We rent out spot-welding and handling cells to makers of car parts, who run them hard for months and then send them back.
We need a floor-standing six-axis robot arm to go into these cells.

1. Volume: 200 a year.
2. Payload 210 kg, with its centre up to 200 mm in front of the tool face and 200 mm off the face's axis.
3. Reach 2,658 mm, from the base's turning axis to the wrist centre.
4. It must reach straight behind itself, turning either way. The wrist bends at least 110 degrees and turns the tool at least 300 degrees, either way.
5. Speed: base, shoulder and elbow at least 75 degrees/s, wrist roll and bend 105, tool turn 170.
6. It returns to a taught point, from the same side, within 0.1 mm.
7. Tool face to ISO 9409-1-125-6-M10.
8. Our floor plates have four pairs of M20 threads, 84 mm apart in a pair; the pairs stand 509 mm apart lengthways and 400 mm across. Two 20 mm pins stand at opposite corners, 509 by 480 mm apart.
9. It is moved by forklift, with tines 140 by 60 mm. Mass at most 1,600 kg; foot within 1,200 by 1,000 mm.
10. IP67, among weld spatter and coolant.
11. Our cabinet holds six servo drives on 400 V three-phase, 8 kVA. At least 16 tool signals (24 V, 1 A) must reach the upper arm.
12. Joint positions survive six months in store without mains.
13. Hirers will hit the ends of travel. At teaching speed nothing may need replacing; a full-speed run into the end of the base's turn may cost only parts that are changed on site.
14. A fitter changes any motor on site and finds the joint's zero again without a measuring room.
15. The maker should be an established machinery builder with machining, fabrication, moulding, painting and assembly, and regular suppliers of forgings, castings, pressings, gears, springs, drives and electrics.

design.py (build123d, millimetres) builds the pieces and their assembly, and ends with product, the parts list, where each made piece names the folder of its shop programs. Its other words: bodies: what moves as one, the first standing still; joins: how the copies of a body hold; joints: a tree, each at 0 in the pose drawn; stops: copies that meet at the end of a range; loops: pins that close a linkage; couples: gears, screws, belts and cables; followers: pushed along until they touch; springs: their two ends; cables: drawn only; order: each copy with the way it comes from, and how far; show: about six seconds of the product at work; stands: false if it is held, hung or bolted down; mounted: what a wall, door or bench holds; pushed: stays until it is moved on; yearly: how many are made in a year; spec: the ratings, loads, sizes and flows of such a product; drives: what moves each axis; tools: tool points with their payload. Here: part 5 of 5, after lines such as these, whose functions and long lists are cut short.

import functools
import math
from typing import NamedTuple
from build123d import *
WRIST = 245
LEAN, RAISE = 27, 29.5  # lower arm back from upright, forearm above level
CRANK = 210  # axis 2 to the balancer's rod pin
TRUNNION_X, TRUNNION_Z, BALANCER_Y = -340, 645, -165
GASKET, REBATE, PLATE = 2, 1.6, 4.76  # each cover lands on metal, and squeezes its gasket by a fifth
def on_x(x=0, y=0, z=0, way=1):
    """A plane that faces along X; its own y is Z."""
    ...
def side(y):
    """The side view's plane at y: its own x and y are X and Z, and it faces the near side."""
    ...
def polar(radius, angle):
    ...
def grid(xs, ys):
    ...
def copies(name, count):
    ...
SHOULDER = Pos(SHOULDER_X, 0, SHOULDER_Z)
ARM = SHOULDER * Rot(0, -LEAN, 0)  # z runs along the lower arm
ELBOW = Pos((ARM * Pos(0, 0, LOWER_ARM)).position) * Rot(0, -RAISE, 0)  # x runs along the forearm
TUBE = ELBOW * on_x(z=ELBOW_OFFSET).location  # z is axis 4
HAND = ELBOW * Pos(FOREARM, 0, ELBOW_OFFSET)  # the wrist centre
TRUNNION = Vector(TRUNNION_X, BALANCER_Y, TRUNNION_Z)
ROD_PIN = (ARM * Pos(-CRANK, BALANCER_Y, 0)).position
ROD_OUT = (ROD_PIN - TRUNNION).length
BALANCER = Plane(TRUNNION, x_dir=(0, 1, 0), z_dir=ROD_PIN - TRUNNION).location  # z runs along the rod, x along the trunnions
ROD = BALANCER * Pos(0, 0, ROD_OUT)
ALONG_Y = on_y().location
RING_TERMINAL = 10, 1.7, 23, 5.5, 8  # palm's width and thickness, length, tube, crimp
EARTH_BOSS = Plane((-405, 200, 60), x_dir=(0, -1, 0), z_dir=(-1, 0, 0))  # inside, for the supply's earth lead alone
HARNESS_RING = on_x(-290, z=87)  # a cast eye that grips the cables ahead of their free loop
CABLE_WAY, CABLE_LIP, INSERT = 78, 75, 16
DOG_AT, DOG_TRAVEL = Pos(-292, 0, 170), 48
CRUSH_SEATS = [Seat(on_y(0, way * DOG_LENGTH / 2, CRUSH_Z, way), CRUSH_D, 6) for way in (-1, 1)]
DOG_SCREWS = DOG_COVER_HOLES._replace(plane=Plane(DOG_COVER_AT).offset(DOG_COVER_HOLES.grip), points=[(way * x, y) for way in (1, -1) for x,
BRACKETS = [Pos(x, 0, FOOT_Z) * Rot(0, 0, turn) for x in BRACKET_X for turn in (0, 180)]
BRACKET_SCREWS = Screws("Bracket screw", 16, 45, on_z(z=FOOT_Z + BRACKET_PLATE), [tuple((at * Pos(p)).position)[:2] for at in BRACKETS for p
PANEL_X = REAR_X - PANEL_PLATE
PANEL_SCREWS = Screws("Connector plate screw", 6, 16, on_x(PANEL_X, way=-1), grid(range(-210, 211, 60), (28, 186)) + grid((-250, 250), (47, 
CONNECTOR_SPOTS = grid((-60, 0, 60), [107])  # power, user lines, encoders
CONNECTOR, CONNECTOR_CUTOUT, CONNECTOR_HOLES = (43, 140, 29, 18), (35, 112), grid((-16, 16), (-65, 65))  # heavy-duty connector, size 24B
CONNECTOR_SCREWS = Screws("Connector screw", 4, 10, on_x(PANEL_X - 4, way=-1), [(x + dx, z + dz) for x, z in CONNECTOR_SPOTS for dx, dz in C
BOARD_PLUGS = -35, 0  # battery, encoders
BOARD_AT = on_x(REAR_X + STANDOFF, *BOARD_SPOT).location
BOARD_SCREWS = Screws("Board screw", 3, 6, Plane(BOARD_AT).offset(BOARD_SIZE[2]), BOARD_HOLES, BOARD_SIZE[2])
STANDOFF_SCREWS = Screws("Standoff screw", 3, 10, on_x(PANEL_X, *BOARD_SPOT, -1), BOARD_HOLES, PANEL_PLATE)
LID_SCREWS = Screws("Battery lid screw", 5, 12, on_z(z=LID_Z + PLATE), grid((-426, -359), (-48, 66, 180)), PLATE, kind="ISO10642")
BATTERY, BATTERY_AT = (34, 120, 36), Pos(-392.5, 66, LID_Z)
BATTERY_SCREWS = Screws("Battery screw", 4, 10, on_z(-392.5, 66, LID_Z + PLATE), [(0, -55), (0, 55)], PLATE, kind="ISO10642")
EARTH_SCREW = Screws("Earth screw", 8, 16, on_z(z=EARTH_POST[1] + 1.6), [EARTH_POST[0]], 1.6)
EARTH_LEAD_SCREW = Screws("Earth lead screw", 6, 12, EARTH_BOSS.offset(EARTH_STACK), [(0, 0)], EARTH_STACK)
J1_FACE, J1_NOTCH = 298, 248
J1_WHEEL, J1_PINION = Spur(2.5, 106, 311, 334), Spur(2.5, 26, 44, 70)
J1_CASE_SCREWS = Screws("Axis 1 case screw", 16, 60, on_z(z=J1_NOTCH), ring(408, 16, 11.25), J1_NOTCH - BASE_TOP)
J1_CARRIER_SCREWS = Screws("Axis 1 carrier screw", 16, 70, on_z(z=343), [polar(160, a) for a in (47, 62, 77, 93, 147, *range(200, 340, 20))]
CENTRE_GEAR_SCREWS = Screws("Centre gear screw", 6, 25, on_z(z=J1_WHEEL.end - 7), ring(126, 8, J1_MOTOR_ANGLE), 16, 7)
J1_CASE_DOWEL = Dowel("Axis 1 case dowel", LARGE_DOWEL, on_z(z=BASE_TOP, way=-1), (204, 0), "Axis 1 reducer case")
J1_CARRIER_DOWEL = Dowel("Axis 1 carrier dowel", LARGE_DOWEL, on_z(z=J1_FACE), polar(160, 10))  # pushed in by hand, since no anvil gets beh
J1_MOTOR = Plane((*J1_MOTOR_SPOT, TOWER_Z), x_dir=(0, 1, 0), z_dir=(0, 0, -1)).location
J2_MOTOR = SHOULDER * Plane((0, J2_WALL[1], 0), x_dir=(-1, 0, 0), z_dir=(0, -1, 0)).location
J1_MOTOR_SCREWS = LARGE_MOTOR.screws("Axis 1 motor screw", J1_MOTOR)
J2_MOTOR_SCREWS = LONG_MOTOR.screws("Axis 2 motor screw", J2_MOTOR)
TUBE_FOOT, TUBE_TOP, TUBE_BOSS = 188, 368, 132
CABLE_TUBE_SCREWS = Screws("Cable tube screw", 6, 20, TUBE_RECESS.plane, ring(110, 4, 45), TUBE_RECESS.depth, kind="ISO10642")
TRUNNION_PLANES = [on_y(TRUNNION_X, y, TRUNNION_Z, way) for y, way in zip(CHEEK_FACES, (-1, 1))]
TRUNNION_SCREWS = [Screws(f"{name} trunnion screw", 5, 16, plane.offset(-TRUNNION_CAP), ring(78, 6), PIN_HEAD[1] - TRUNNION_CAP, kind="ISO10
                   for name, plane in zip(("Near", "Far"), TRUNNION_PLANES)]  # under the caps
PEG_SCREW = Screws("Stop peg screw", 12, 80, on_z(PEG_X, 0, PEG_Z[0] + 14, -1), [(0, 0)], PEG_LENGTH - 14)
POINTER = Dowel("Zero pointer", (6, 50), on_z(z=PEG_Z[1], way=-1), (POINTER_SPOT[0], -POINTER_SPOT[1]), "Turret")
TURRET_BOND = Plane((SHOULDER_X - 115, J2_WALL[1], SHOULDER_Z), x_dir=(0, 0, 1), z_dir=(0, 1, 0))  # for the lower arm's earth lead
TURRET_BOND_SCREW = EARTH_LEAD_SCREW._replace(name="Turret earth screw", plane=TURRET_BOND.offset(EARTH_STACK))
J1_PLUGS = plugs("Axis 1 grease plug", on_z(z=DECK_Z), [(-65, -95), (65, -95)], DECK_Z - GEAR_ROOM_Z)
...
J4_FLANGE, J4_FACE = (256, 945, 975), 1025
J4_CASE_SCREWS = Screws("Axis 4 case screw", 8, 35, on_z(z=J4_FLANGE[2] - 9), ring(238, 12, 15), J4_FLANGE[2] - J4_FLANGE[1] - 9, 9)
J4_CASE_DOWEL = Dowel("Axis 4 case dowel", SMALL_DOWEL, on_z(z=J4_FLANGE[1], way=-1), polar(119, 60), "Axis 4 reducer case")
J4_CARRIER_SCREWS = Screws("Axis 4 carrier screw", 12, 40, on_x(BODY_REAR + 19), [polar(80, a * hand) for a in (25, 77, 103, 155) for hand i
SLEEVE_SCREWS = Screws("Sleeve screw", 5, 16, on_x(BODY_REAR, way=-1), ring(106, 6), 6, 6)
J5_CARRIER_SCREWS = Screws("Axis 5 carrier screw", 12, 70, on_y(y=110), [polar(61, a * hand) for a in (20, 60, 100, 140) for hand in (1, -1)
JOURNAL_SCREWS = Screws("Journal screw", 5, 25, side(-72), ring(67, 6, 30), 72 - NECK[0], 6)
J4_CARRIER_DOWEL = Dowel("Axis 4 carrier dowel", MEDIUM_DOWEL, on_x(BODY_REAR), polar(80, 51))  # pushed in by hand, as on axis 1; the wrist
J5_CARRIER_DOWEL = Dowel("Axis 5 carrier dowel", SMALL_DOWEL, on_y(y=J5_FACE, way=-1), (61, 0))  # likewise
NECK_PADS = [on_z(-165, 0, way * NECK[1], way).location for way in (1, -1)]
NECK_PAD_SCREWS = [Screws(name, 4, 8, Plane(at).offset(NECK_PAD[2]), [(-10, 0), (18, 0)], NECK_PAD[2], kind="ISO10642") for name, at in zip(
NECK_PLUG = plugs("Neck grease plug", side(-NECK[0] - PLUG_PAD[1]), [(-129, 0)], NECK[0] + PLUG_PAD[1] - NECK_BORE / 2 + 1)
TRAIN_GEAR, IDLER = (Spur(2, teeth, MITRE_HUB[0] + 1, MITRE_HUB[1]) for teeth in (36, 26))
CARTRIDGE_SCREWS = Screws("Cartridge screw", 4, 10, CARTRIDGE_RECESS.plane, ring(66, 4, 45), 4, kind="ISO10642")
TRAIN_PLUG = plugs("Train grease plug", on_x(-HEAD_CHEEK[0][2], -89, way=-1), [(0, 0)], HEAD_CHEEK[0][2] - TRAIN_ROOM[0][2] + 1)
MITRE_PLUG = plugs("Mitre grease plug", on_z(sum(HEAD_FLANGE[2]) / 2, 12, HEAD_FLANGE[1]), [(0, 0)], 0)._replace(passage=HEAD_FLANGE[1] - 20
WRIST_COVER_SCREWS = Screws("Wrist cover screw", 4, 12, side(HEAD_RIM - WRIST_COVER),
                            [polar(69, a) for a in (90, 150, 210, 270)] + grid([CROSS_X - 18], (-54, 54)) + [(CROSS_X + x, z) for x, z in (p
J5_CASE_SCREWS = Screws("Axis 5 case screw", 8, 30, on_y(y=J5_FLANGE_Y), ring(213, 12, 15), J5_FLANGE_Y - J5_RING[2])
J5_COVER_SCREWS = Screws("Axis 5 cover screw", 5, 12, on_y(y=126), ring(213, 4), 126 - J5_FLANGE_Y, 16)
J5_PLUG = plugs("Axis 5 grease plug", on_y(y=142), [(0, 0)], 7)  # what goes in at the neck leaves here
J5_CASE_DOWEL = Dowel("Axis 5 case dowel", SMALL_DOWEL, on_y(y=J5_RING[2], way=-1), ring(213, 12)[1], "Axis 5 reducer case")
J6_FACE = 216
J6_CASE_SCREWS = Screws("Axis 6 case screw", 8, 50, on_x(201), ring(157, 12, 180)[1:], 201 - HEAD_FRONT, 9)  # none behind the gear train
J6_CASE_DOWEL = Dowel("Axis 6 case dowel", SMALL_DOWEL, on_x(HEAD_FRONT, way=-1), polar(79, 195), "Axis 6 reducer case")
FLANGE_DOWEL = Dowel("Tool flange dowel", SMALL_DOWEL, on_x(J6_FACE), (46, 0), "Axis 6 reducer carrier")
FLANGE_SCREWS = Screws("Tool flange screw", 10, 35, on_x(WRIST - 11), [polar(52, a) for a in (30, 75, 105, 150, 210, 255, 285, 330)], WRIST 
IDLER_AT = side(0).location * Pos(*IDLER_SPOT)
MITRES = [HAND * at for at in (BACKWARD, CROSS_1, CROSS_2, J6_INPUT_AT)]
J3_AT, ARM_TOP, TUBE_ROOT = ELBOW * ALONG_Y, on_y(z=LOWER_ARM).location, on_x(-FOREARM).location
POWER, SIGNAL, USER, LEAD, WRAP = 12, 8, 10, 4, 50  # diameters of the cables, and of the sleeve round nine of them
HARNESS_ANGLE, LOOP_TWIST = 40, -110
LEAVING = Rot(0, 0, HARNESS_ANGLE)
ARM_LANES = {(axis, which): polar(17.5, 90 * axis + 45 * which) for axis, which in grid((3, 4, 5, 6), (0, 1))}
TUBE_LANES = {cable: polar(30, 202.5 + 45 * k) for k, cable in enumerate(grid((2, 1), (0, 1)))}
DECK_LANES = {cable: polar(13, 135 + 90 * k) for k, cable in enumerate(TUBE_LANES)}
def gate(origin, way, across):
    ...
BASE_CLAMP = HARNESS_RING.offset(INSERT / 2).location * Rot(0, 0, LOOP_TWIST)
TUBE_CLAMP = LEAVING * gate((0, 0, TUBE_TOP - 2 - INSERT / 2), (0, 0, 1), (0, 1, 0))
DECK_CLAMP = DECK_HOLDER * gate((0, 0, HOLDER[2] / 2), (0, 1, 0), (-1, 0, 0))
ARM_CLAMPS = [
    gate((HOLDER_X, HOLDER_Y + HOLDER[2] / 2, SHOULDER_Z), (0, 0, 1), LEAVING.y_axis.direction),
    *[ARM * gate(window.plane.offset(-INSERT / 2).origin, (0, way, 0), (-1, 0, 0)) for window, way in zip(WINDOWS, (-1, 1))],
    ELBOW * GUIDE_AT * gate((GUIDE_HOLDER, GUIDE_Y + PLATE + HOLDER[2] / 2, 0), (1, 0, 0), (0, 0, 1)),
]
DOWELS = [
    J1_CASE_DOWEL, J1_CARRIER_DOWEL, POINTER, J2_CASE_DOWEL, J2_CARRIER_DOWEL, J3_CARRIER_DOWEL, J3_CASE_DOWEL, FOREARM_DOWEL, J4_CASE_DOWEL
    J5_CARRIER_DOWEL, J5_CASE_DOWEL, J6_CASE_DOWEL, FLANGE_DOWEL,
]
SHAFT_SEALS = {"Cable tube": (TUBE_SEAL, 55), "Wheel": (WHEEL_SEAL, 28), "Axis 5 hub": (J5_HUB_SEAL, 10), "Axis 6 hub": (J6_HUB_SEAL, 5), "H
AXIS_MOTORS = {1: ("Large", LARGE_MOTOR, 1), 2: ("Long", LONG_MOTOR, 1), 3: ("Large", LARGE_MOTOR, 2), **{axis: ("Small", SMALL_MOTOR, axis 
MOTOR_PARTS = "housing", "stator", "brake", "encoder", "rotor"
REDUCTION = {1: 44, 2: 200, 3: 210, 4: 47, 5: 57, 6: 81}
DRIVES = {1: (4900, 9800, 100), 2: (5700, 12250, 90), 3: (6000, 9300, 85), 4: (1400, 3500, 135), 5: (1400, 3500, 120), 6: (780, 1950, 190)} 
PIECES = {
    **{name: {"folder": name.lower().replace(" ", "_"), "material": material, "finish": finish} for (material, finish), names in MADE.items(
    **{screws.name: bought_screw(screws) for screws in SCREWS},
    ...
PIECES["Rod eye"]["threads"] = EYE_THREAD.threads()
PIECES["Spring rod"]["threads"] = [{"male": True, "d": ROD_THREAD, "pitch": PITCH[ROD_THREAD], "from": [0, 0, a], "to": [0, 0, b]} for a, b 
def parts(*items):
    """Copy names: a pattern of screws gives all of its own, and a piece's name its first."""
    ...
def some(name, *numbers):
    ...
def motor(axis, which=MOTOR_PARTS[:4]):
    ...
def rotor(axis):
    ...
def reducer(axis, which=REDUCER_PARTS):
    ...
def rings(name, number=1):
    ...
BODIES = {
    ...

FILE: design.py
    "wrist": parts("Wrist body", "Axis 4 reducer carrier", copies("Neck pad", 2), "Pinion sleeve", copies("Pinion bearing outer", 2), "Pinion shim", "Journal", "Head bearing inner", some("Mitre bearing outer", 3, 4),
                   "Axis 5 reducer carrier", "Bevel bearing outer", "Bevel shim", "Axis 4 carrier O-ring", "Journal O-ring", "Axis 5 carrier O-ring", "Axis 4 carrier dowel", "Axis 5 carrier dowel",
                   J4_CARRIER_SCREWS, SLEEVE_SCREWS, *NECK_PAD_SCREWS, NECK_PLUG, JOURNAL_SCREWS, J5_CARRIER_SCREWS),
    "bevel wheel": parts("Axis 5 bevel wheel", "Bevel bearing inner", "Tail bearing inner", "Mitre shim-8", "Bevel circlip", "Axis 5 reducer input"),
    "head": parts("Wrist head", "Head bearing outer", "Head seal", "Axis 5 reducer case", "Tail bearing outer", "Axis 5 cover", "Head cartridge", some("Mitre bearing outer", 5, 6), "Idler pin", "Idler bearing inner",
                  "Idler circlip", "Wrist cover gasket", "Wrist cover", "Axis 6 reducer case", "Axis 5 cover O-ring", "Axis 6 case O-ring", "Axis 5 case dowel", "Axis 6 case dowel",
                  TRAIN_PLUG, MITRE_PLUG, J5_PLUG, J5_CASE_SCREWS, J5_COVER_SCREWS, CARTRIDGE_SCREWS, WRIST_COVER_SCREWS, J6_CASE_SCREWS),
    "first cross shaft": parts("Mitre shaft-2", some("Mitre shim", 2, 5), some("Mitre bearing inner", 3, 4), "Mitre circlip-1", "Train gear-1"),
    "idler": parts("Idler", "Idler bearing outer", "Idler bore circlip"),
    "second cross shaft": parts("Mitre shaft-3", some("Mitre shim", 3, 6), some("Mitre bearing inner", 5, 6), "Mitre circlip-2", "Train gear-2"),
    "flange input": parts("Mitre shaft-4", some("Mitre shim", 4, 7), some("Mitre bearing inner", 7, 8), "Bearing spacer-2", "Mitre circlip-3", "Axis 6 reducer input"),
    "flange": parts("Tool flange", "Axis 6 reducer carrier", some("Mitre bearing outer", 7, 8), "Tool flange O-ring", "Tool flange dowel", FLANGE_SCREWS),
}
PRESSED = [
    *[(f"{dowel.name}-1", f"{dowel.host}-1") for dowel in DOWELS if dowel.host], *[(name, "Elbow housing-1") for name in copies("Pinion pin", 2)], *[(name, "Stop dog-1") for name in copies("Crush tube", 2)],
    *[(f"Axis {axis} pinion-1", rotor(axis)) for axis in (1, 4, 5, 6)], *[(f"Nose bearing outer-{axis - 3}", f"Axis {axis} pinion-1") for axis in (4, 5)],
    *zip(parts(*[f"{name} seal" for name in SHAFT_SEALS]), parts("Axis 1 reducer case", "Bearing carrier", "Axis 4 wheel", "Axis 5 wheel", "Wrist head")),
    ("Cable tube insert-1", "Cable tube-1"), ("Cable tube insert-2", "Base-1"), ("Deck insert-1", "Cable holder-4"), *zip(copies("Harness insert", 4), ("Cable holder-1", *copies("Harness bush", 2), "Cable holder-2")),
    *[(name, "Lower arm-1") for name in copies("Harness bush", 2)], ("Hub plug O-ring-1", "Shoulder cover-1"), ("Hub plug O-ring-2", "Elbow cover-1"), ("Blanking plug-1", "Shoulder cover-1"),
    ("Guide bush-1", "End plate-1"), ("Rod wiper-1", "Guide bush-1"), *[(name, "Balancer housing-1") for name in copies("Trunnion bearing outer", 2)], *zip(copies("Trunnion cap O-ring", 2), copies("Trunnion pin", 2)),
    ("Eye bearing outer-1", "Rod eye-1"),
    ("Outer shaft-1", "Axis 4 wheel-1"), ("Middle shaft-1", "Axis 5 wheel-1"), ("Inner shaft-1", "Axis 6 wheel-1"), ("Middle steady-1", "Middle shaft-1"), *[(name, "Inner shaft-1") for name in copies("Inner steady", 2)],
    *[(name, "Axis 6 wheel-1") for name in copies("Axis 6 wheel bearing inner", 2)], ("Axis 5 wheel bearing inner-1", "Axis 5 wheel-1"), ("Axis 4 wheel bearing inner-1", "Axis 4 wheel-1"),
    ("Axis 4 wheel bearing outer-1", "Bearing carrier-1"),
    *[(f"Pinion bearing {part}-{k}", seat) for part, seat in (("inner", "Axis 5 bevel pinion-1"), ("outer", "Pinion sleeve-1")) for k in (1, 2)],
    *[(f"Mitre bearing inner-{k + 1}", f"Mitre shaft-{k // 2 + 1}") for k in range(8)],
    *[(f"Mitre bearing outer-{k + 1}", parts("Axis 5 bevel pinion", "Journal", "Head cartridge", "Axis 6 reducer carrier")[k // 2]) for k in range(8)],
    ("Bevel bearing inner-1", "Axis 5 bevel wheel-1"), ("Bevel bearing outer-1", "Axis 5 reducer carrier-1"), ("Tail bearing inner-1", "Axis 5 bevel wheel-1"), ("Tail bearing outer-1", "Axis 5 reducer case-1"),
    ("Head bearing inner-1", "Journal-1"), ("Head bearing outer-1", "Wrist head-1"), ("Idler pin-1", "Wrist head-1"), ("Idler bearing outer-1", "Idler-1"), ("Idler bearing inner-1", "Idler pin-1"),
]


def along(place, way=1):
    """The direction of a place's own Z."""
    return list(Plane(place).z_dir * way)


def hinge(name, on, moves, place, span=None):
    return {"name": name, "type": "hinge", "on": on, "moves": moves, "at": list(place.position), "axis": along(place), **({"range": span} if span else {})}


def spinner(name, on, place):
    return hinge(name, on, name, place)


def geared(follows, drive, ratio, follower, driver):
    return {"follows": follows, "drive": drive, "ratio": ratio, "between": [follower, driver]}


def reduced(follows, axis, output):
    return {**geared(follows, f"axis {axis}", REDUCTION[axis], *reducer(axis, ["input", output])), "unit": True}


def put(names, place, travel, way=1):
    return {"put": parts(*names), "from": along(place, way), "travel": travel}


def screw(screws, link=Pos(), travel=0):
    return put([screws], link * screws.plane.location, travel or screws.length + screws.sunk + 10)


def screw_from_side(screws, link):
    """Screws round a flange, each brought in from the side to the mouth of its hole."""
    way = link * screws.plane.location
    return [{"put": [name], "path": [along(way, 2 * screws.length + screws.sunk + 10), list((way * Pos(2 * x, 2 * y)).position - way.position)]} for name, (x, y) in zip(screws.names, screws.points)]


def group(name, first, *then):
    return {"group": name, "steps": [{"put": parts(*first)}, *then]}


def fit(name, place, travel, way=1):
    return {"put": ["@" + name], "from": along(place, way), "travel": travel}


def driven(dowel, link=Pos(), travel=0):
    return put([dowel.name], link * dowel.place, travel or dowel.size[1] + 20)


def earthed(number, screws, link, travel):
    place = link * screws.plane.location
    return put([f"Earth lead terminal-{number}"], place, travel), put([f"Earth lock washer-{number}"], place, travel), screw(screws, link, travel)


def first_bearing(k, travel=80, way=1):
    return put(rings("Mitre bearing", 2 * k + 1), MITRES[k], travel, way)


def mitre_group(name, k, between, *then):
    """A mitre shaft with its shim, the steps that go between that and its second bearing, and the rest."""
    at = MITRES[k]
    return group(name, [f"Mitre shaft-{k + 1}"], put([f"Mitre shim-{k + 1}"], at, 80), *between, put(rings("Mitre bearing", 2 * k + 2), at, 50), *then)


UP, FAR, REAR = Pos(), ALONG_Y, on_x(way=-1).location
ROD_STROKE = [(TRUNNION - (SHOULDER * Rot(0, lean, 0) * Pos(-CRANK, BALANCER_Y, 0)).position).length - ROD_OUT for lean in (0, J2_RANGE[1])]
ORDER = [
    {"put": ["Base-1"]},
    *[step for k, at in enumerate(BRACKETS) for step in (group(f"bracket {k + 1}", [f"Bracket foot-{k + 1}"], put([f"Bracket upright-{k + 1}"], UP, 50)), fit(f"bracket {k + 1}", at * FAR, 300))],
    screw(BRACKET_SCREWS),
    put(["Cable tube insert-2"], REAR, 300),
    group("stop dog", ["Stop dog"], *[put([f"Crush tube-{k + 1}"], seat.plane.location, 30) for k, seat in enumerate(CRUSH_SEATS)]), fit("stop dog", UP, 100), put([copies("Dog cover", 2)], UP, 100), screw(DOG_SCREWS),
    group("cable tube", ["Cable tube"], put(["Cable tube O-ring"], UP, 30), put(["Cable tube insert"], UP, 30)),
    group("axis 1 reducer", reducer(1), put(["Axis 1 case O-ring"], UP, 30, -1), put(["Axis 1 carrier O-ring"], UP, 30), put(["Centre gear"], UP, 60), screw(CENTRE_GEAR_SCREWS),
          put(["Cable tube seal"], UP, 30, -1), driven(J1_CASE_DOWEL), driven(J1_CARRIER_DOWEL)),
    fit("axis 1 reducer", UP, 200), screw(J1_CASE_SCREWS),
    group("turret", ["Turret"], fit("cable tube", UP, 200, -1), screw(CABLE_TUBE_SCREWS, travel=200), put(["Stop peg"], UP, 80, -1), screw(PEG_SCREW), driven(POINTER)),
    fit("turret", UP, 200), screw(J1_CARRIER_SCREWS), screw(J1_PLUGS),
    group("motor 1", motor(1, MOTOR_PARTS), put(["Large motor O-ring-1"], J1_MOTOR, 80), put(["Axis 1 pinion"], J1_MOTOR, 100)), fit("motor 1", UP, 600), screw(J1_MOTOR_SCREWS),
    # The input gears of axes 2 and 3 go in and come out on their motors; here they come with the reducers that they are sold with
    *[group(f"axis {axis} reducer", reducer(axis), put([f"Axis {axis} case O-ring"], FAR, 100), put([f"Carrier O-ring-{axis - 1}"], FAR, 20, -1), *dowels)
      for axis, dowels in ((2, [driven(J2_CASE_DOWEL, travel=100)]), (3, [driven(J3_CASE_DOWEL, ELBOW, 100), driven(J3_CARRIER_DOWEL, ARM)]))],
    *[group(f"motor {axis}", motor(axis, MOTOR_PARTS), put([f"Large motor O-ring-{axis}"], FAR, 80, -1)) for axis in (2, 3)],
    fit("axis 2 reducer", FAR, 400, -1), screw(J2_CASE_SCREWS), *earthed(2, TURRET_BOND_SCREW, UP, 300), fit("motor 2", FAR, 350), screw(J2_MOTOR_SCREWS), screw(J2_INPUT_SCREW), screw(J2_PLUGS),
    *[group(f"{name} holder", [holder], put([insert], place, 60, way)) for name, holder, insert, place, way in (
        ("deck", "Cable holder-4", "Deck insert", DECK_CLAMP, 1), ("turret", "Cable holder-1", "Harness insert-1", ARM_CLAMPS[0], -1), ("elbow", "Cable holder-2", "Harness insert-4", ARM_CLAMPS[3], 1))],
    fit("deck holder", UP, 100), screw(DECK_HOLDER_SCREWS), fit("turret holder", FAR, 200), screw(TURRET_HOLDER_SCREWS),
    *[group(f"bush {k}", [f"Harness bush-{k}"], put([f"Harness insert-{k + 1}"], FAR, 40, -1)) for k in (1, 2)],
    group("lower arm", ["Lower arm"], fit("bush 1", FAR, 80), fit("bush 2", FAR, 80), *earthed(3, ARM_BOND_SCREW, ARM, 80), put([copies("Shoulder pad", 2)], FAR, 100), screw(SHOULDER_PAD_SCREWS, ARM)),
    {**fit("lower arm", FAR, 500, -1), "turn": {"at": list(SHOULDER.position), "axis": along(FAR), "angle": LEAN}}, driven(J2_CARRIER_DOWEL, ARM, 300), screw(J2_CARRIER_SCREWS, ARM),

    group("rod eye", ["Rod eye"], put(rings("Eye bearing"), ROD * on_x().location, 50), *[put([name], ROD * on_x().location, 20) for name in ("Eye circlip", "Eye spacer")]),
    # The springs are loaded in a press. The balancer is pinned with the arm upright and its rod held out by a jack screw in the cap's place
    group("balancer", ["End plate"], put(["Guide bush"], BALANCER, 130), put(["Rod wiper"], BALANCER, 20), put(["Grease nipple"], NIPPLE_AT, 150),
          put(["Spring rod"], BALANCER, 700, -1), fit("rod eye", BALANCER, 60),
          *[put([f"{name} spring"], BALANCER, 550, -1) for name in ("Inner", "Outer")], put(["Spring plate"], BALANCER, 100, -1),
          put(["Spring plate nut-1"], BALANCER, 60, -1), put(["Spring plate nut-2"], BALANCER, 60, -1), put(["Balancer housing"], BALANCER, 600, -1), screw(END_PLATE_SCREWS, BALANCER),
          put(["Balancer cap"], BALANCER, 30, -1), screw(CAP_SCREWS, BALANCER), *[put(rings("Trunnion bearing", k + 1), BALANCER * at, 40) for k, at in enumerate(BOSS_BEARINGS)]),
    {"put": ["@balancer"], "path": [along(BALANCER, -900)]},
    *[step for k, plane in enumerate(TRUNNION_PLANES) for step in (
        put([f"Trunnion pin-{k + 1}"], plane.location, 400), screw(TRUNNION_SCREWS[k]),
        group(f"trunnion cap {k + 1}", [f"Trunnion cap-{k + 1}"], put([f"Trunnion cap O-ring-{k + 1}"], plane.location, 10, -1)), fit(f"trunnion cap {k + 1}", plane.location, 400))],
    put(["Rod pin"], FAR, 500, -1), screw(ROD_PIN_LOCK, ARM, 200),

    group("inner shaft", ["Inner shaft"], put(["Axis 6 wheel"], TUBE, 60, -1), put(rings("Axis 6 wheel bearing"), TUBE, 30, -1), put(rings("Axis 6 wheel bearing", 2), TUBE, 1100),
          *[put([name], TUBE, 600) for name in copies("Inner steady", 2)]),
    group("middle shaft", ["Middle shaft"], put(["Axis 5 wheel"], TUBE, 50, -1), put(["Axis 6 hub seal"], TUBE, 30, -1), put(rings("Axis 5 wheel bearing"), TUBE, 1000), put(["Middle steady"], TUBE, 300)),
    group("outer shaft", ["Outer shaft"], put(["Axis 4 wheel"], TUBE, 80, -1), put(["Axis 5 hub seal"], TUBE, 30, -1), put(rings("Axis 4 wheel bearing"), TUBE, 800)),
    group("bearing carrier", ["Bearing carrier"], put(["Wheel seal"], TUBE, 60), put(["Bearing carrier O-ring"], TUBE, 60, -1)),
    *[group(f"pinion {axis}", [f"Axis {axis} pinion"], put(rings("Nose bearing", axis - 3), TUBE, 20)) for axis in (4, 5)],
    *[group(f"motor {axis}", motor(axis, MOTOR_PARTS), put([f"Small motor O-ring-{axis - 3}"], TUBE, 60), fit(f"pinion {axis}", TUBE, 80) if axis < 6 else put(["Axis 6 pinion"], TUBE, 80)) for axis in (4, 5, 6)],
    group("axis 4 reducer", reducer(4), put(["Axis 4 case O-ring"], TUBE, 30, -1), put(["Axis 4 carrier O-ring"], TUBE, 20), put(["Outer shaft O-ring"], TUBE, 20, -1),
          driven(J4_CASE_DOWEL, TUBE), driven(J4_CARRIER_DOWEL, HAND)),
    group("junction box", ["Junction box"], put([some("Cable gland", 1, 2)], FAR, 40)), group("socket cover", ["Socket cover"], put(["Cable gland-3"], FAR, 40)),
    group("upper arm", ["Elbow housing"], fit("axis 3 reducer", FAR, 200, -1), screw(J3_CASE_SCREWS, ELBOW), screw(J3_PLUGS, ELBOW), screw(GEARBOX_PLUGS, ELBOW),
          put([copies("Pinion pin", 2)], TUBE, 450, -1), driven(FOREARM_DOWEL, ELBOW), put(["User socket"], TUBE, 200),
          put(["Socket cover gasket"], FAR, 60), fit("socket cover", FAR, 60), screw(SOCKET_COVER_SCREWS, ELBOW),
          put(["Wave washer"], TUBE, 300), fit("inner shaft", TUBE, 300), fit("middle shaft", TUBE, 1100), fit("outer shaft", TUBE, 1100), fit("bearing carrier", TUBE, 1000),
          put(["Forearm"], TUBE, 950), *screw_from_side(FOREARM_SCREWS, ELBOW), fit("axis 4 reducer", TUBE, 300), screw(J4_CASE_SCREWS, TUBE),
          *[step for axis, screws in zip((4, 5, 6), WRIST_MOTOR_SCREWS) for step in (fit(f"motor {axis}", TUBE, 450, -1), screw(screws, ELBOW))],
          fit("motor 3", FAR, 300), screw(J3_MOTOR_SCREWS, ELBOW), screw(J3_INPUT_SCREW, ELBOW), put([copies("Elbow pad", 2)], FAR, 100, -1), screw(ELBOW_PAD_SCREWS, ELBOW),
          put(["Terminal block"], ELBOW, 80), screw(TERMINAL_SCREWS, ELBOW), put(["Junction box gasket"], ELBOW, 80), fit("junction box", ELBOW, 80),
          put(["Junction box gasket-2"], ELBOW, 80), put(["Junction box lid"], ELBOW, 80), screw(JUNCTION_SCREWS, ELBOW), put(["Cable holder-3"], ELBOW, 100), screw(LEDGE_HOLDER_SCREWS, ELBOW),
          put(["Harness bracket"], FAR, 150), screw(GUIDE_SCREWS, ELBOW), fit("elbow holder", FAR, 50), screw(ELBOW_HOLDER_SCREWS, ELBOW)),
    fit("upper arm", FAR, 700), screw(J3_CARRIER_SCREWS, ARM),
    *[step for k, name in enumerate(("Shoulder cover", "Elbow cover")) for step in (
        group(f"hub plug {k + 1}", [f"Hub plug-{k + 1}"], put([f"Hub plug O-ring-{k + 1}"], FAR, 10)),
        put([name], FAR, 350, -1), screw(COVER_SCREWS[k], ARM), fit(f"hub plug {k + 1}", FAR, 350, -1), put([f"Conduit fitting-{k + 1}"], FAR, 400, -1), screw(CONDUIT_SCREWS[k], ARM))],
    put(["Blanking plug"], ARM * COVER_PLANES[0].location * COVER_PORT.plane.location, 40),

    mitre_group("inner pinion", 0, [first_bearing(0), put(["Bearing spacer"], MITRES[0], 70)], put(["Coupling"], MITRES[0], 40)),
    # A cartridge takes its first bearing before its shaft does, so that the press can bear on one ring at a time
    group("pinion sleeve", ["Pinion sleeve"], put(["Pinion shim"], MITRES[0], 30, -1), put(rings("Pinion bearing"), MITRES[0], 30, -1)),
    group("bevel pinion", ["Axis 5 bevel pinion"], fit("pinion sleeve", MITRES[0], 130),
          put(rings("Pinion bearing", 2), MITRES[0], 150), put(["Pinion circlip shim"], MITRES[0], 150), put(["Pinion circlip"], MITRES[0], 150), fit("inner pinion", MITRES[0], 120, -1)),
    group("wrist body", ["Wrist body"], fit("bevel pinion", MITRES[0], 300), screw(SLEEVE_SCREWS, HAND), screw(NECK_PLUG, HAND),
          *[step for k, at in enumerate(NECK_PADS) for step in (put([f"Neck pad-{k + 1}"], HAND * at, 80), screw(NECK_PAD_SCREWS[k], HAND))]),
    fit("wrist body", TUBE, 250), screw(J4_CARRIER_SCREWS, HAND, 400),
    group("sealed journal", ["Journal"], put(rings("Head bearing"), FAR, 60), put(["Journal O-ring"], FAR, 30), first_bearing(1, 30, -1)), group("cartridge sleeve", ["Head cartridge"], first_bearing(2, 30, -1)),
    mitre_group("journal", 1, [fit("sealed journal", MITRES[1], 80)]), mitre_group("cartridge", 2, [fit("cartridge sleeve", MITRES[2], 80)]),
    mitre_group("flange input", 3, [first_bearing(3), put(["Bearing spacer-2"], MITRES[3], 70)]),
    group("axis 6 reducer", reducer(6), fit("flange input", TUBE, 100, -1), put(["Mitre shim-7"], TUBE, 40), put(["Mitre circlip-3"], TUBE, 40), put(["Axis 6 case O-ring"], TUBE, 60, -1), put(["Tool flange O-ring"], TUBE, 20),
          driven(J6_CASE_DOWEL, HAND), driven(FLANGE_DOWEL, HAND)),
    group("idler", ["Idler"], put(rings("Idler bearing"), FAR, 30, -1), put(["Idler bore circlip"], FAR, 20, -1)),
    group("head", ["Wrist head"], put(["Head seal"], FAR, 80, -1), fit("cartridge", FAR, 150, -1), screw(CARTRIDGE_SCREWS, HAND), put(["Idler pin"], FAR, 80, -1), screw(TRAIN_PLUG, HAND), screw(MITRE_PLUG, HAND),
          fit("axis 6 reducer", TUBE, 100), screw(J6_CASE_SCREWS, HAND), put(["Tool flange"], TUBE, 50), screw(FLANGE_SCREWS, HAND)),
    fit("head", TUBE, 300),

    group("bevel wheel", ["Axis 5 bevel wheel"], put(rings("Bevel bearing"), FAR, 100), put(["Bevel shim"], FAR, 100)),
    group("axis 5 reducer", reducer(5), fit("bevel wheel", FAR, 100, -1), put(rings("Tail bearing"), FAR, 30), put(["Mitre shim-8"], FAR, 30), put(["Bevel circlip"], FAR, 30), put(["Axis 5 carrier O-ring"], FAR, 40, -1),
          put(["Axis 5 cover O-ring"], FAR, 20), driven(J5_CARRIER_DOWEL, HAND), driven(J5_CASE_DOWEL, HAND, 80)),
    fit("axis 5 reducer", FAR, 400), screw(J5_CARRIER_SCREWS, HAND), screw(J5_CASE_SCREWS, HAND), put(["Axis 5 cover"], FAR, 350), screw(J5_COVER_SCREWS, HAND), screw(J5_PLUG, HAND),
    fit("journal", FAR, 400, -1), screw(JOURNAL_SCREWS, HAND),
    put([copies("Train gear", 2)], FAR, 400, -1), fit("idler", FAR, 400, -1), put([some("Mitre shim", 5, 6)], FAR, 400, -1), put([some("Mitre circlip", 1, 2), "Idler circlip"], FAR, 400, -1),
    put(["Wrist cover gasket"], FAR, 400, -1), put(["Wrist cover"], FAR, 400, -1), screw(WRIST_COVER_SCREWS, HAND),

    group("connector plate", ["Connector plate"], put([copies("Connector", 3)], REAR, 60), screw(CONNECTOR_SCREWS), put([copies("Standoff", 4)], REAR, 40, -1), screw(STANDOFF_SCREWS),
          put(["Backup board"], REAR, 40, -1), screw(BOARD_SCREWS)),
    *earthed(1, EARTH_LEAD_SCREW, UP, 300), put(["Connector plate gasket"], REAR, 300), fit("connector plate", REAR, 300), screw(PANEL_SCREWS),
    group("battery lid", ["Battery lid"], put(["Battery"], UP, 50, -1), screw(BATTERY_SCREWS)),
    put(["Battery lid gasket"], UP, 100), fit("battery lid", UP, 100), screw(LID_SCREWS), put(["Earth washer"], UP, 30), screw(EARTH_SCREW),
]

# The harness. Each cable keeps its lane through the gates of the route.
BEND, LOOP, LOOP_X, LOOP_HEADING = 85, 80, 195, 150


def passing(body, place, lane=(0, 0), way=1):
    return [body, list((place * Pos(*lane)).position), along(place, way)]


def point(body, link, at, way):
    return passing(body, link * Plane(at, z_dir=way).location)


def clamped(body, clamp, *ends):
    return [(body, clamp * Pos(0, 0, end)) for end in ends]


def lying(x, y, heading):
    return "base", Pos(x, y, HARNESS_RING.origin.Z) * Rot(0, 0, heading) * on_x().location * Rot(0, 0, LOOP_TWIST)


# From the base's eye to the top of the cable tube, 1.15 m of each cable lies free in a loop, which takes the turns of axis 1.
BASE_ROUTE = [
    *clamped("base", BASE_CLAMP, -INSERT, INSERT), lying(-90, LOOP, 0), lying(LOOP_X, LOOP, 0), lying(LOOP_X + LOOP, 0, -90), lying(LOOP_X, -LOOP, 180), lying(*polar(-BEND, LOOP_HEADING), LOOP_HEADING),
    ("base", TUBE_CLAMP * Pos(0, 0, HARNESS_RING.origin.Z + BEND - TUBE_CLAMP.position.Z)), *clamped("turret", TUBE_CLAMP, -INSERT / 2, INSERT / 2),
    ("turret", LEAVING * gate((BEND, 0, TUBE_TOP - 2 + BEND), (1, 0, 0), (0, 1, 0))),
]
# A free loop at the shoulder and another at the elbow are long enough for the whole range of their joints.
SHOULDER_LOOP = [("turret", gate((35, 300, 955), (0.2, 0.2, 1), (-1, 0.2, 0.2))), ("lower arm", ARM * gate((20, 250, 465), (1, -1, -0.1), (-0.6, -0.6, 0.5)))]
ELBOW_LOOP = [("lower arm", ARM * gate((-35, 240, 600), (-0.7, 1, 0.5), (-0.9, -0.5, -0.3))), ("lower arm", ARM * gate((-145, 375, 780), (-0.2, 0.15, 1), (-1, -0.1, -0.2)))]
# A zip-on sleeve holds each loop together, and keeps it from chafing.
WRAPPED = (
    [*clamped("turret", ARM_CLAMPS[0], 40), *SHOULDER_LOOP, *clamped("lower arm", ARM_CLAMPS[1], -18)],
    [*clamped("lower arm", ARM_CLAMPS[2], 18), *ELBOW_LOOP, *clamped("upper arm", ARM_CLAMPS[3], -40)],
)
ARM_ROUTE = [
    *clamped("turret", ARM_CLAMPS[0], -60), *WRAPPED[0], *clamped("lower arm", ARM_CLAMPS[1], 27),
    ("lower arm", ARM * gate((60, -178, 475), (0, 0, 1), (-1, 0, 0))),
    *clamped("lower arm", ARM_CLAMPS[2], -27), *WRAPPED[1], *clamped("upper arm", ARM_CLAMPS[3], 22),
    ("upper arm", ELBOW * GUIDE_AT * gate((40 + BEND, GUIDE_Y + PLATE + HOLDER[2] / 2, BEND), (0, 0, 1), (-1, 0, 0))),
]
MOTOR_PLACES = {1: J1_MOTOR, 2: J2_MOTOR, 3: ELBOW * J3_MOTOR, **{axis: ELBOW * at for axis, at in zip((4, 5, 6), WRIST_MOTORS)}}
TAILS = {  # from the last gate to the power plug and to the encoder plug
    1: [[point("turret", UP, (100, y, 540), (-0.4, 0, 1)), point("turret", UP, (x, 247, z), (-1, 0, 0))] for x, y, z in ((-40, 280, 705), (-15, 260, 675))],
    2: [[point("turret", UP, at, (0.2, 0, 1))] for at in ((200, 405, 590), (200, 380, 560))],
    3: [[point("upper arm", ELBOW, at, (-0.5, -0.5, -1))] for at in ((-120, 325, 120), (-135, 330, 80))],
    4: [[point("upper arm", ELBOW, at, (-0.5, -1, -0.3))] for at in ((-145, 275, 185), (-115, 250, 200))],
    5: [[point("upper arm", ELBOW, (-125, 255, z), (-0.3, -1, 0.3))] for z in (255, 290)],
    6: [[point("upper arm", ELBOW, (x, 240, 220), (-0.3, -1, 0)), point("upper arm", ELBOW, (x + 25, y, 209), (0, -1, 0))] for x, y in ((-145, 0), (-130, 20))],
}


def cable(diameter, connector, pin, lane, route, tail):
    y, z = CONNECTOR_SPOTS[connector]
    start = point("base", UP, (PANEL_X + CONNECTOR[3], pin[0] - y, z + pin[1]), (1, 0, 0))
    return {"d": diameter, "finish": "black rubber", "through": [start, *[passing(body, place, lane) for body, place in route], *tail]}


def motor_cable(axis, which):
    plug = MOTOR_PLACES[axis] * AXIS_MOTORS[axis][1].socket(which)
    diameter, pin = (POWER, SIGNAL)[which], grid((-7, 7), (-30, -15, 0))[axis - 1]
    if axis > 2:
        return cable(diameter, 2 * which, pin, ARM_LANES[axis, which], BASE_ROUTE + ARM_ROUTE, [*TAILS[axis][which], passing("upper arm", plug)])
    held = [passing(body, place, DECK_LANES[axis, which]) for body, place in clamped("turret", DECK_CLAMP, -32, 22)]
    return cable(diameter, 2 * which, pin, TUBE_LANES[axis, which], BASE_ROUTE, [*held, *TAILS[axis][which], passing("turret", plug)])


def through_gland(k, way):
    """From above the elbow housing to the terminal block."""
    x, z = USER_PORT.plane.origin.X + USER_PORT.points[k][0], LEDGE_Z[1] + USER_PORT.plane.origin.Z
    spots = ((x, 170, z + 8), (0, -1, 0)), ((x, -30, z + 6), (0, -1, -0.1)), ((x, -80, z), (0, -1, 0)), ((x, -115, z), (0, -1, 0)), ((x, -156, LEDGE_Z[1] + TERMINALS[2]), (0, -0.5, -1))
    return [point("upper arm", ELBOW, at, Vector(heading) * way) for at, heading in spots[::way]]


USER_TAIL = [point("upper arm", ELBOW, (60, 300, 280), (1, -0.4, 1)), *through_gland(0, 1)]
SOCKET_GLAND = ELBOW * SOCKET_PORT.places()[0]
USER_OUTLET = [
    *through_gland(1, -1), *[point("upper arm", ELBOW, at, (0, 0, -1)) for at in ((235, 225, 295), (215, 265, 70))],
    *[passing(body, place, way=-1) for body, place in clamped("upper arm", SOCKET_GLAND, 28, -15, -75)], passing("upper arm", ELBOW * USER_SOCKET.plane.offset(-12).location),
]
BOARD_LEADS = [
    [point("base", BATTERY_AT, (0, 30, -BATTERY[2]), (0, 0, -1)), point("base", BOARD_AT, (BOARD_PLUGS[0], 0, 10), (0, 0, -1))],
    [point("base", BOARD_AT, (BOARD_PLUGS[1], 0, 10), (0, 0, 1)), point("base", UP, (-385, 60, 140), (0, -1, 0.2)), point("base", UP, (PANEL_X + CONNECTOR[3], -60, 145), (-1, 0, 0))],
]
CRIMP = RING_TERMINAL[2] - RING_TERMINAL[0] / 2, 0, RING_TERMINAL[3] / 2
EARTH_LEAD = [point("base", UP, (PANEL_X + CONNECTOR[3], 60, 62), (1, 0, 0)), point("base", UP, (-400, 90, 60), (0, 1, 0)), point("base", EARTH_BOSS.location, CRIMP, (-1, 0, 0))]
ARM_EARTH_LEAD = [
    point("turret", TURRET_BOND.location, CRIMP, (1, 0, 0)), point("turret", UP, (170, 110, 760), (-0.5, 0.5, 1)), *[passing(body, place, (0, -30)) for body, place in SHOULDER_LOOP],
    point("lower arm", ARM, (5, 30, 500), (0, -1, 0)), point("lower arm", ARM * ARM_BOND.location, CRIMP, (-1, 0, 0)),
]

product = {
    "name": "Six-axis industrial robot, 210 kg payload, 2658 mm reach",
    "yearly": 200,
    "pieces": PIECES,
    "bodies": BODIES,
    "joins": [*[[f"Bracket foot-{k}", f"Bracket upright-{k}", "weld"] for k in (1, 2, 3, 4)], *[[a, b, "press"] for a, b in PRESSED]],
    # The ranges are the controller's.
    "joints": [
        hinge("axis 1", "base", "turret", Pos(0, 0, J1_NOTCH), [-180, 180]),
        hinge("axis 2", "turret", "lower arm", J2_AT, [LEAN + limit for limit in J2_RANGE]),
        hinge("axis 3", "lower arm", "upper arm", ELBOW * side(0).location, [LEAN - RAISE + limit for limit in J3_RANGE]),
        hinge("axis 4", "upper arm", "wrist", TUBE * Pos(0, 0, J4_FACE), [-180, 180]),
        hinge("axis 5", "wrist", "head", HAND * ALONG_Y, [-125, 125]),
        hinge("axis 6", "head", "flange", HAND * on_x(J6_FACE).location, [-360, 360]),
        spinner("centre gear", "turret", Pos(0, 0, J1_WHEEL.start)), spinner("rotor 1", "turret", J1_MOTOR * Rot(180, 0, 0)),
        spinner("rotor 2", "turret", J2_AT), spinner("rotor 3", "upper arm", J3_AT),
        *[spinner(f"rotor {axis}", "upper arm", ELBOW * at) for axis, at in zip((4, 5, 6), WRIST_MOTORS)],
        *[spinner(name, "upper arm", TUBE * Pos(0, 0, wheel.start)) for name, wheel in zip(("outer shaft", "middle shaft", "inner shaft"), WHEELS)],
        spinner("bevel wheel", "wrist", HAND * ALONG_Y),
        spinner("first cross shaft", "head", MITRES[1]), spinner("idler", "head", HAND * IDLER_AT), spinner("second cross shaft", "head", MITRES[2]), spinner("flange input", "head", MITRES[3]),
        hinge("trunnions", "turret", "balancer", Pos(TRUNNION) * ALONG_Y),
        {"name": "stop dog", "type": "slide", "on": "base", "moves": "stop dog", "at": list(DOG_AT.position), "axis": [0, 1, 0], "range": [-DOG_TRAVEL, DOG_TRAVEL]},
        {"name": "rod", "type": "slide", "on": "balancer", "moves": "balancer rod", "at": list(ROD.position), "axis": along(ROD), "range": [round(ROD_STROKE[0]) - 1, round(ROD_STROKE[1]) + 1]},
    ],
    "loops": [{"between": ["balancer rod", "lower arm"], "at": list(ROD_PIN), "axis": [0, 1, 0]}],
    "followers": [{"joint": "stop dog", "between": ["Stop dog-1", "Stop peg-1"], "pushed": True}],
    "stops": [
        *[{"joint": "stop dog", "at": way * DOG_TRAVEL, "between": [tube, "Base-1"]} for way, tube in zip((-1, 1), copies("Crush tube", 2))],
        *[{"joint": "axis 2", "at": LEAN + lean, "between": [pad, "Turret-1"]} for lean, pad in zip(J2_STOPS, copies("Shoulder pad", 2))],
        *[{"joint": "axis 3", "at": LEAN - RAISE + limit + way * J3_OVERRUN, "between": [pad, "Lower arm-1"]} for limit, way, pad in zip(J3_RANGE, (-1, 1), copies("Elbow pad", 2))],
    ],
    # The wrist is a differential: the middle shaft also turns with axis 4, and the inner shaft with axes 4 and 5. Each couple, and each drive's "with", names one axis
    "couples": [
        reduced("centre gear", 1, "case"), geared("rotor 1", "centre gear", -J1_WHEEL.teeth / J1_PINION.teeth, "Axis 1 pinion-1", "Centre gear-1"),
        reduced("rotor 2", 2, "carrier"), reduced("rotor 3", 3, "carrier"), reduced("outer shaft", 4, "carrier"), reduced("bevel wheel", 5, "case"), reduced("flange input", 6, "carrier"),
        geared("middle shaft", "bevel wheel", 1, "Axis 5 bevel pinion-1", "Axis 5 bevel wheel-1"),
        geared("second cross shaft", "flange input", -1, "Mitre shaft-3", "Mitre shaft-4"),
        geared("idler", "second cross shaft", -TRAIN_GEAR.teeth / IDLER.teeth, "Idler-1", "Train gear-2"),
        geared("first cross shaft", "idler", -IDLER.teeth / TRAIN_GEAR.teeth, "Train gear-1", "Idler-1"),
        geared("inner shaft", "first cross shaft", 1, "Mitre shaft-1", "Mitre shaft-2"),
        *[geared(f"rotor {axis}", shaft, -wheel.teeth / pinion.teeth, f"Axis {axis} pinion-1", f"Axis {axis} wheel-1")
          for axis, shaft, wheel, pinion in zip((4, 5, 6), ("outer shaft", "middle shaft", "inner shaft"), WHEELS, PINIONS)],
    ],
    "springs": [{"copy": name, "from": ["balancer rod", list((ROD * Pos(0, 0, PLATE_Z)).position)], "to": ["balancer", list((BALANCER * Pos(0, 0, SPRING_SEAT)).position)]} for name in parts("Outer spring", "Inner spring")],
    # Supply: the cabinet's six servo drives behind its main breaker, 400 V three-phase, 8 kVA in all; its two-channel stop circuit takes off their torque and the brakes' 24 V.
    # Power connector: to each motor one cable of 4 x 2.5 mm2 for U, V, W and earth (axes 1 and 3: 14 A, axis 2: 19 A, all three 35 A peak; axes 4-6: 8 A, 20 A peak)
    #   and 2 x 0.75 mm2 for its brake (24 V, 1 A, from its drive's brake output).
    # Earth: a 6 mm2 lead from the power connector to its own screw in the base; each motor's earth core bonds the link that it sits on,
    #   and a 6 mm2 lead from the turret bonds the lower arm, which carries no motor.
    # Encoder connector: to each encoder one cable of three shielded pairs, for 5 V 0.15 A and RS-485 from its drive, and 3.6 V backup.
    # Backup: 3.6 V, under 1 mA, from the battery through the backup board's diodes to the encoder connector, where the controller also reads its voltage.
    #   The board's 0.47 F capacitor keeps the encoders' counts for 20 minutes while the battery is changed.
    # User connector: 32 cores of 0.2 mm2, 24 V 1 A each, to the terminal block in the junction box; 19 of them go on, through the gland in its cover, to the user socket under the forearm.
    "cables": [
        *[motor_cable(axis, which) for axis in range(1, 7) for which in (0, 1)],
        cable(USER, 1, (0, -20), (0, 0), BASE_ROUTE + ARM_ROUTE, USER_TAIL),
        {"d": USER, "finish": "black rubber", "through": USER_OUTLET},
        *[{"d": LEAD, "finish": "black rubber", "through": lead} for lead in BOARD_LEADS],
        *[{"d": LEAD, "finish": "green plastic", "through": lead} for lead in (EARTH_LEAD, ARM_EARTH_LEAD)],
        *[{"d": WRAP, "finish": "black rubber", "through": [passing(body, place) for body, place in loop]} for loop in WRAPPED],
    ],
    "drives": [
        {"joint": f"axis {axis}", "by": motor(axis, ["stator", "rotor"]), "rated": rated, "peak": peak, "speed": speed, "brake": True, **({"with": f"axis {axis - 1}"} if axis > 4 else {})}
        for axis, (rated, peak, speed) in DRIVES.items()],
    "tools": [{"on": "Tool flange-1", "at": list((HAND * Pos(WRIST, 0, 0)).position), "payload_kg": 210}],
    "order": ORDER,
    "show": [
        {"move": {"axis 1": -50, "axis 2": 60, "axis 3": -15, "axis 5": 75}, "seconds": 1.5},
        {"move": {"axis 2": 75, "axis 3": -8, "axis 5": 65, "axis 6": 90}, "seconds": 0.7},
        {"move": {"axis 2": 40, "axis 3": -10, "axis 5": 85}, "seconds": 0.8},
        {"move": {"axis 1": 70, "axis 2": 55, "axis 3": 10, "axis 4": 90, "axis 5": 45, "axis 6": -180}, "seconds": 1.7},
        {"move": {"axis 1": 0, "axis 2": 0, "axis 3": 0, "axis 4": 0, "axis 5": 0, "axis 6": 0}, "seconds": 1.5},
    ],
    "stands": False,
    "mounted": ["Base-1"],
    "spec": {"grams": 1400000, "volts": 400, "watts": 8000, "ip": 67, "mates": [["Tool flange-1", "PCD 125"]]},
}
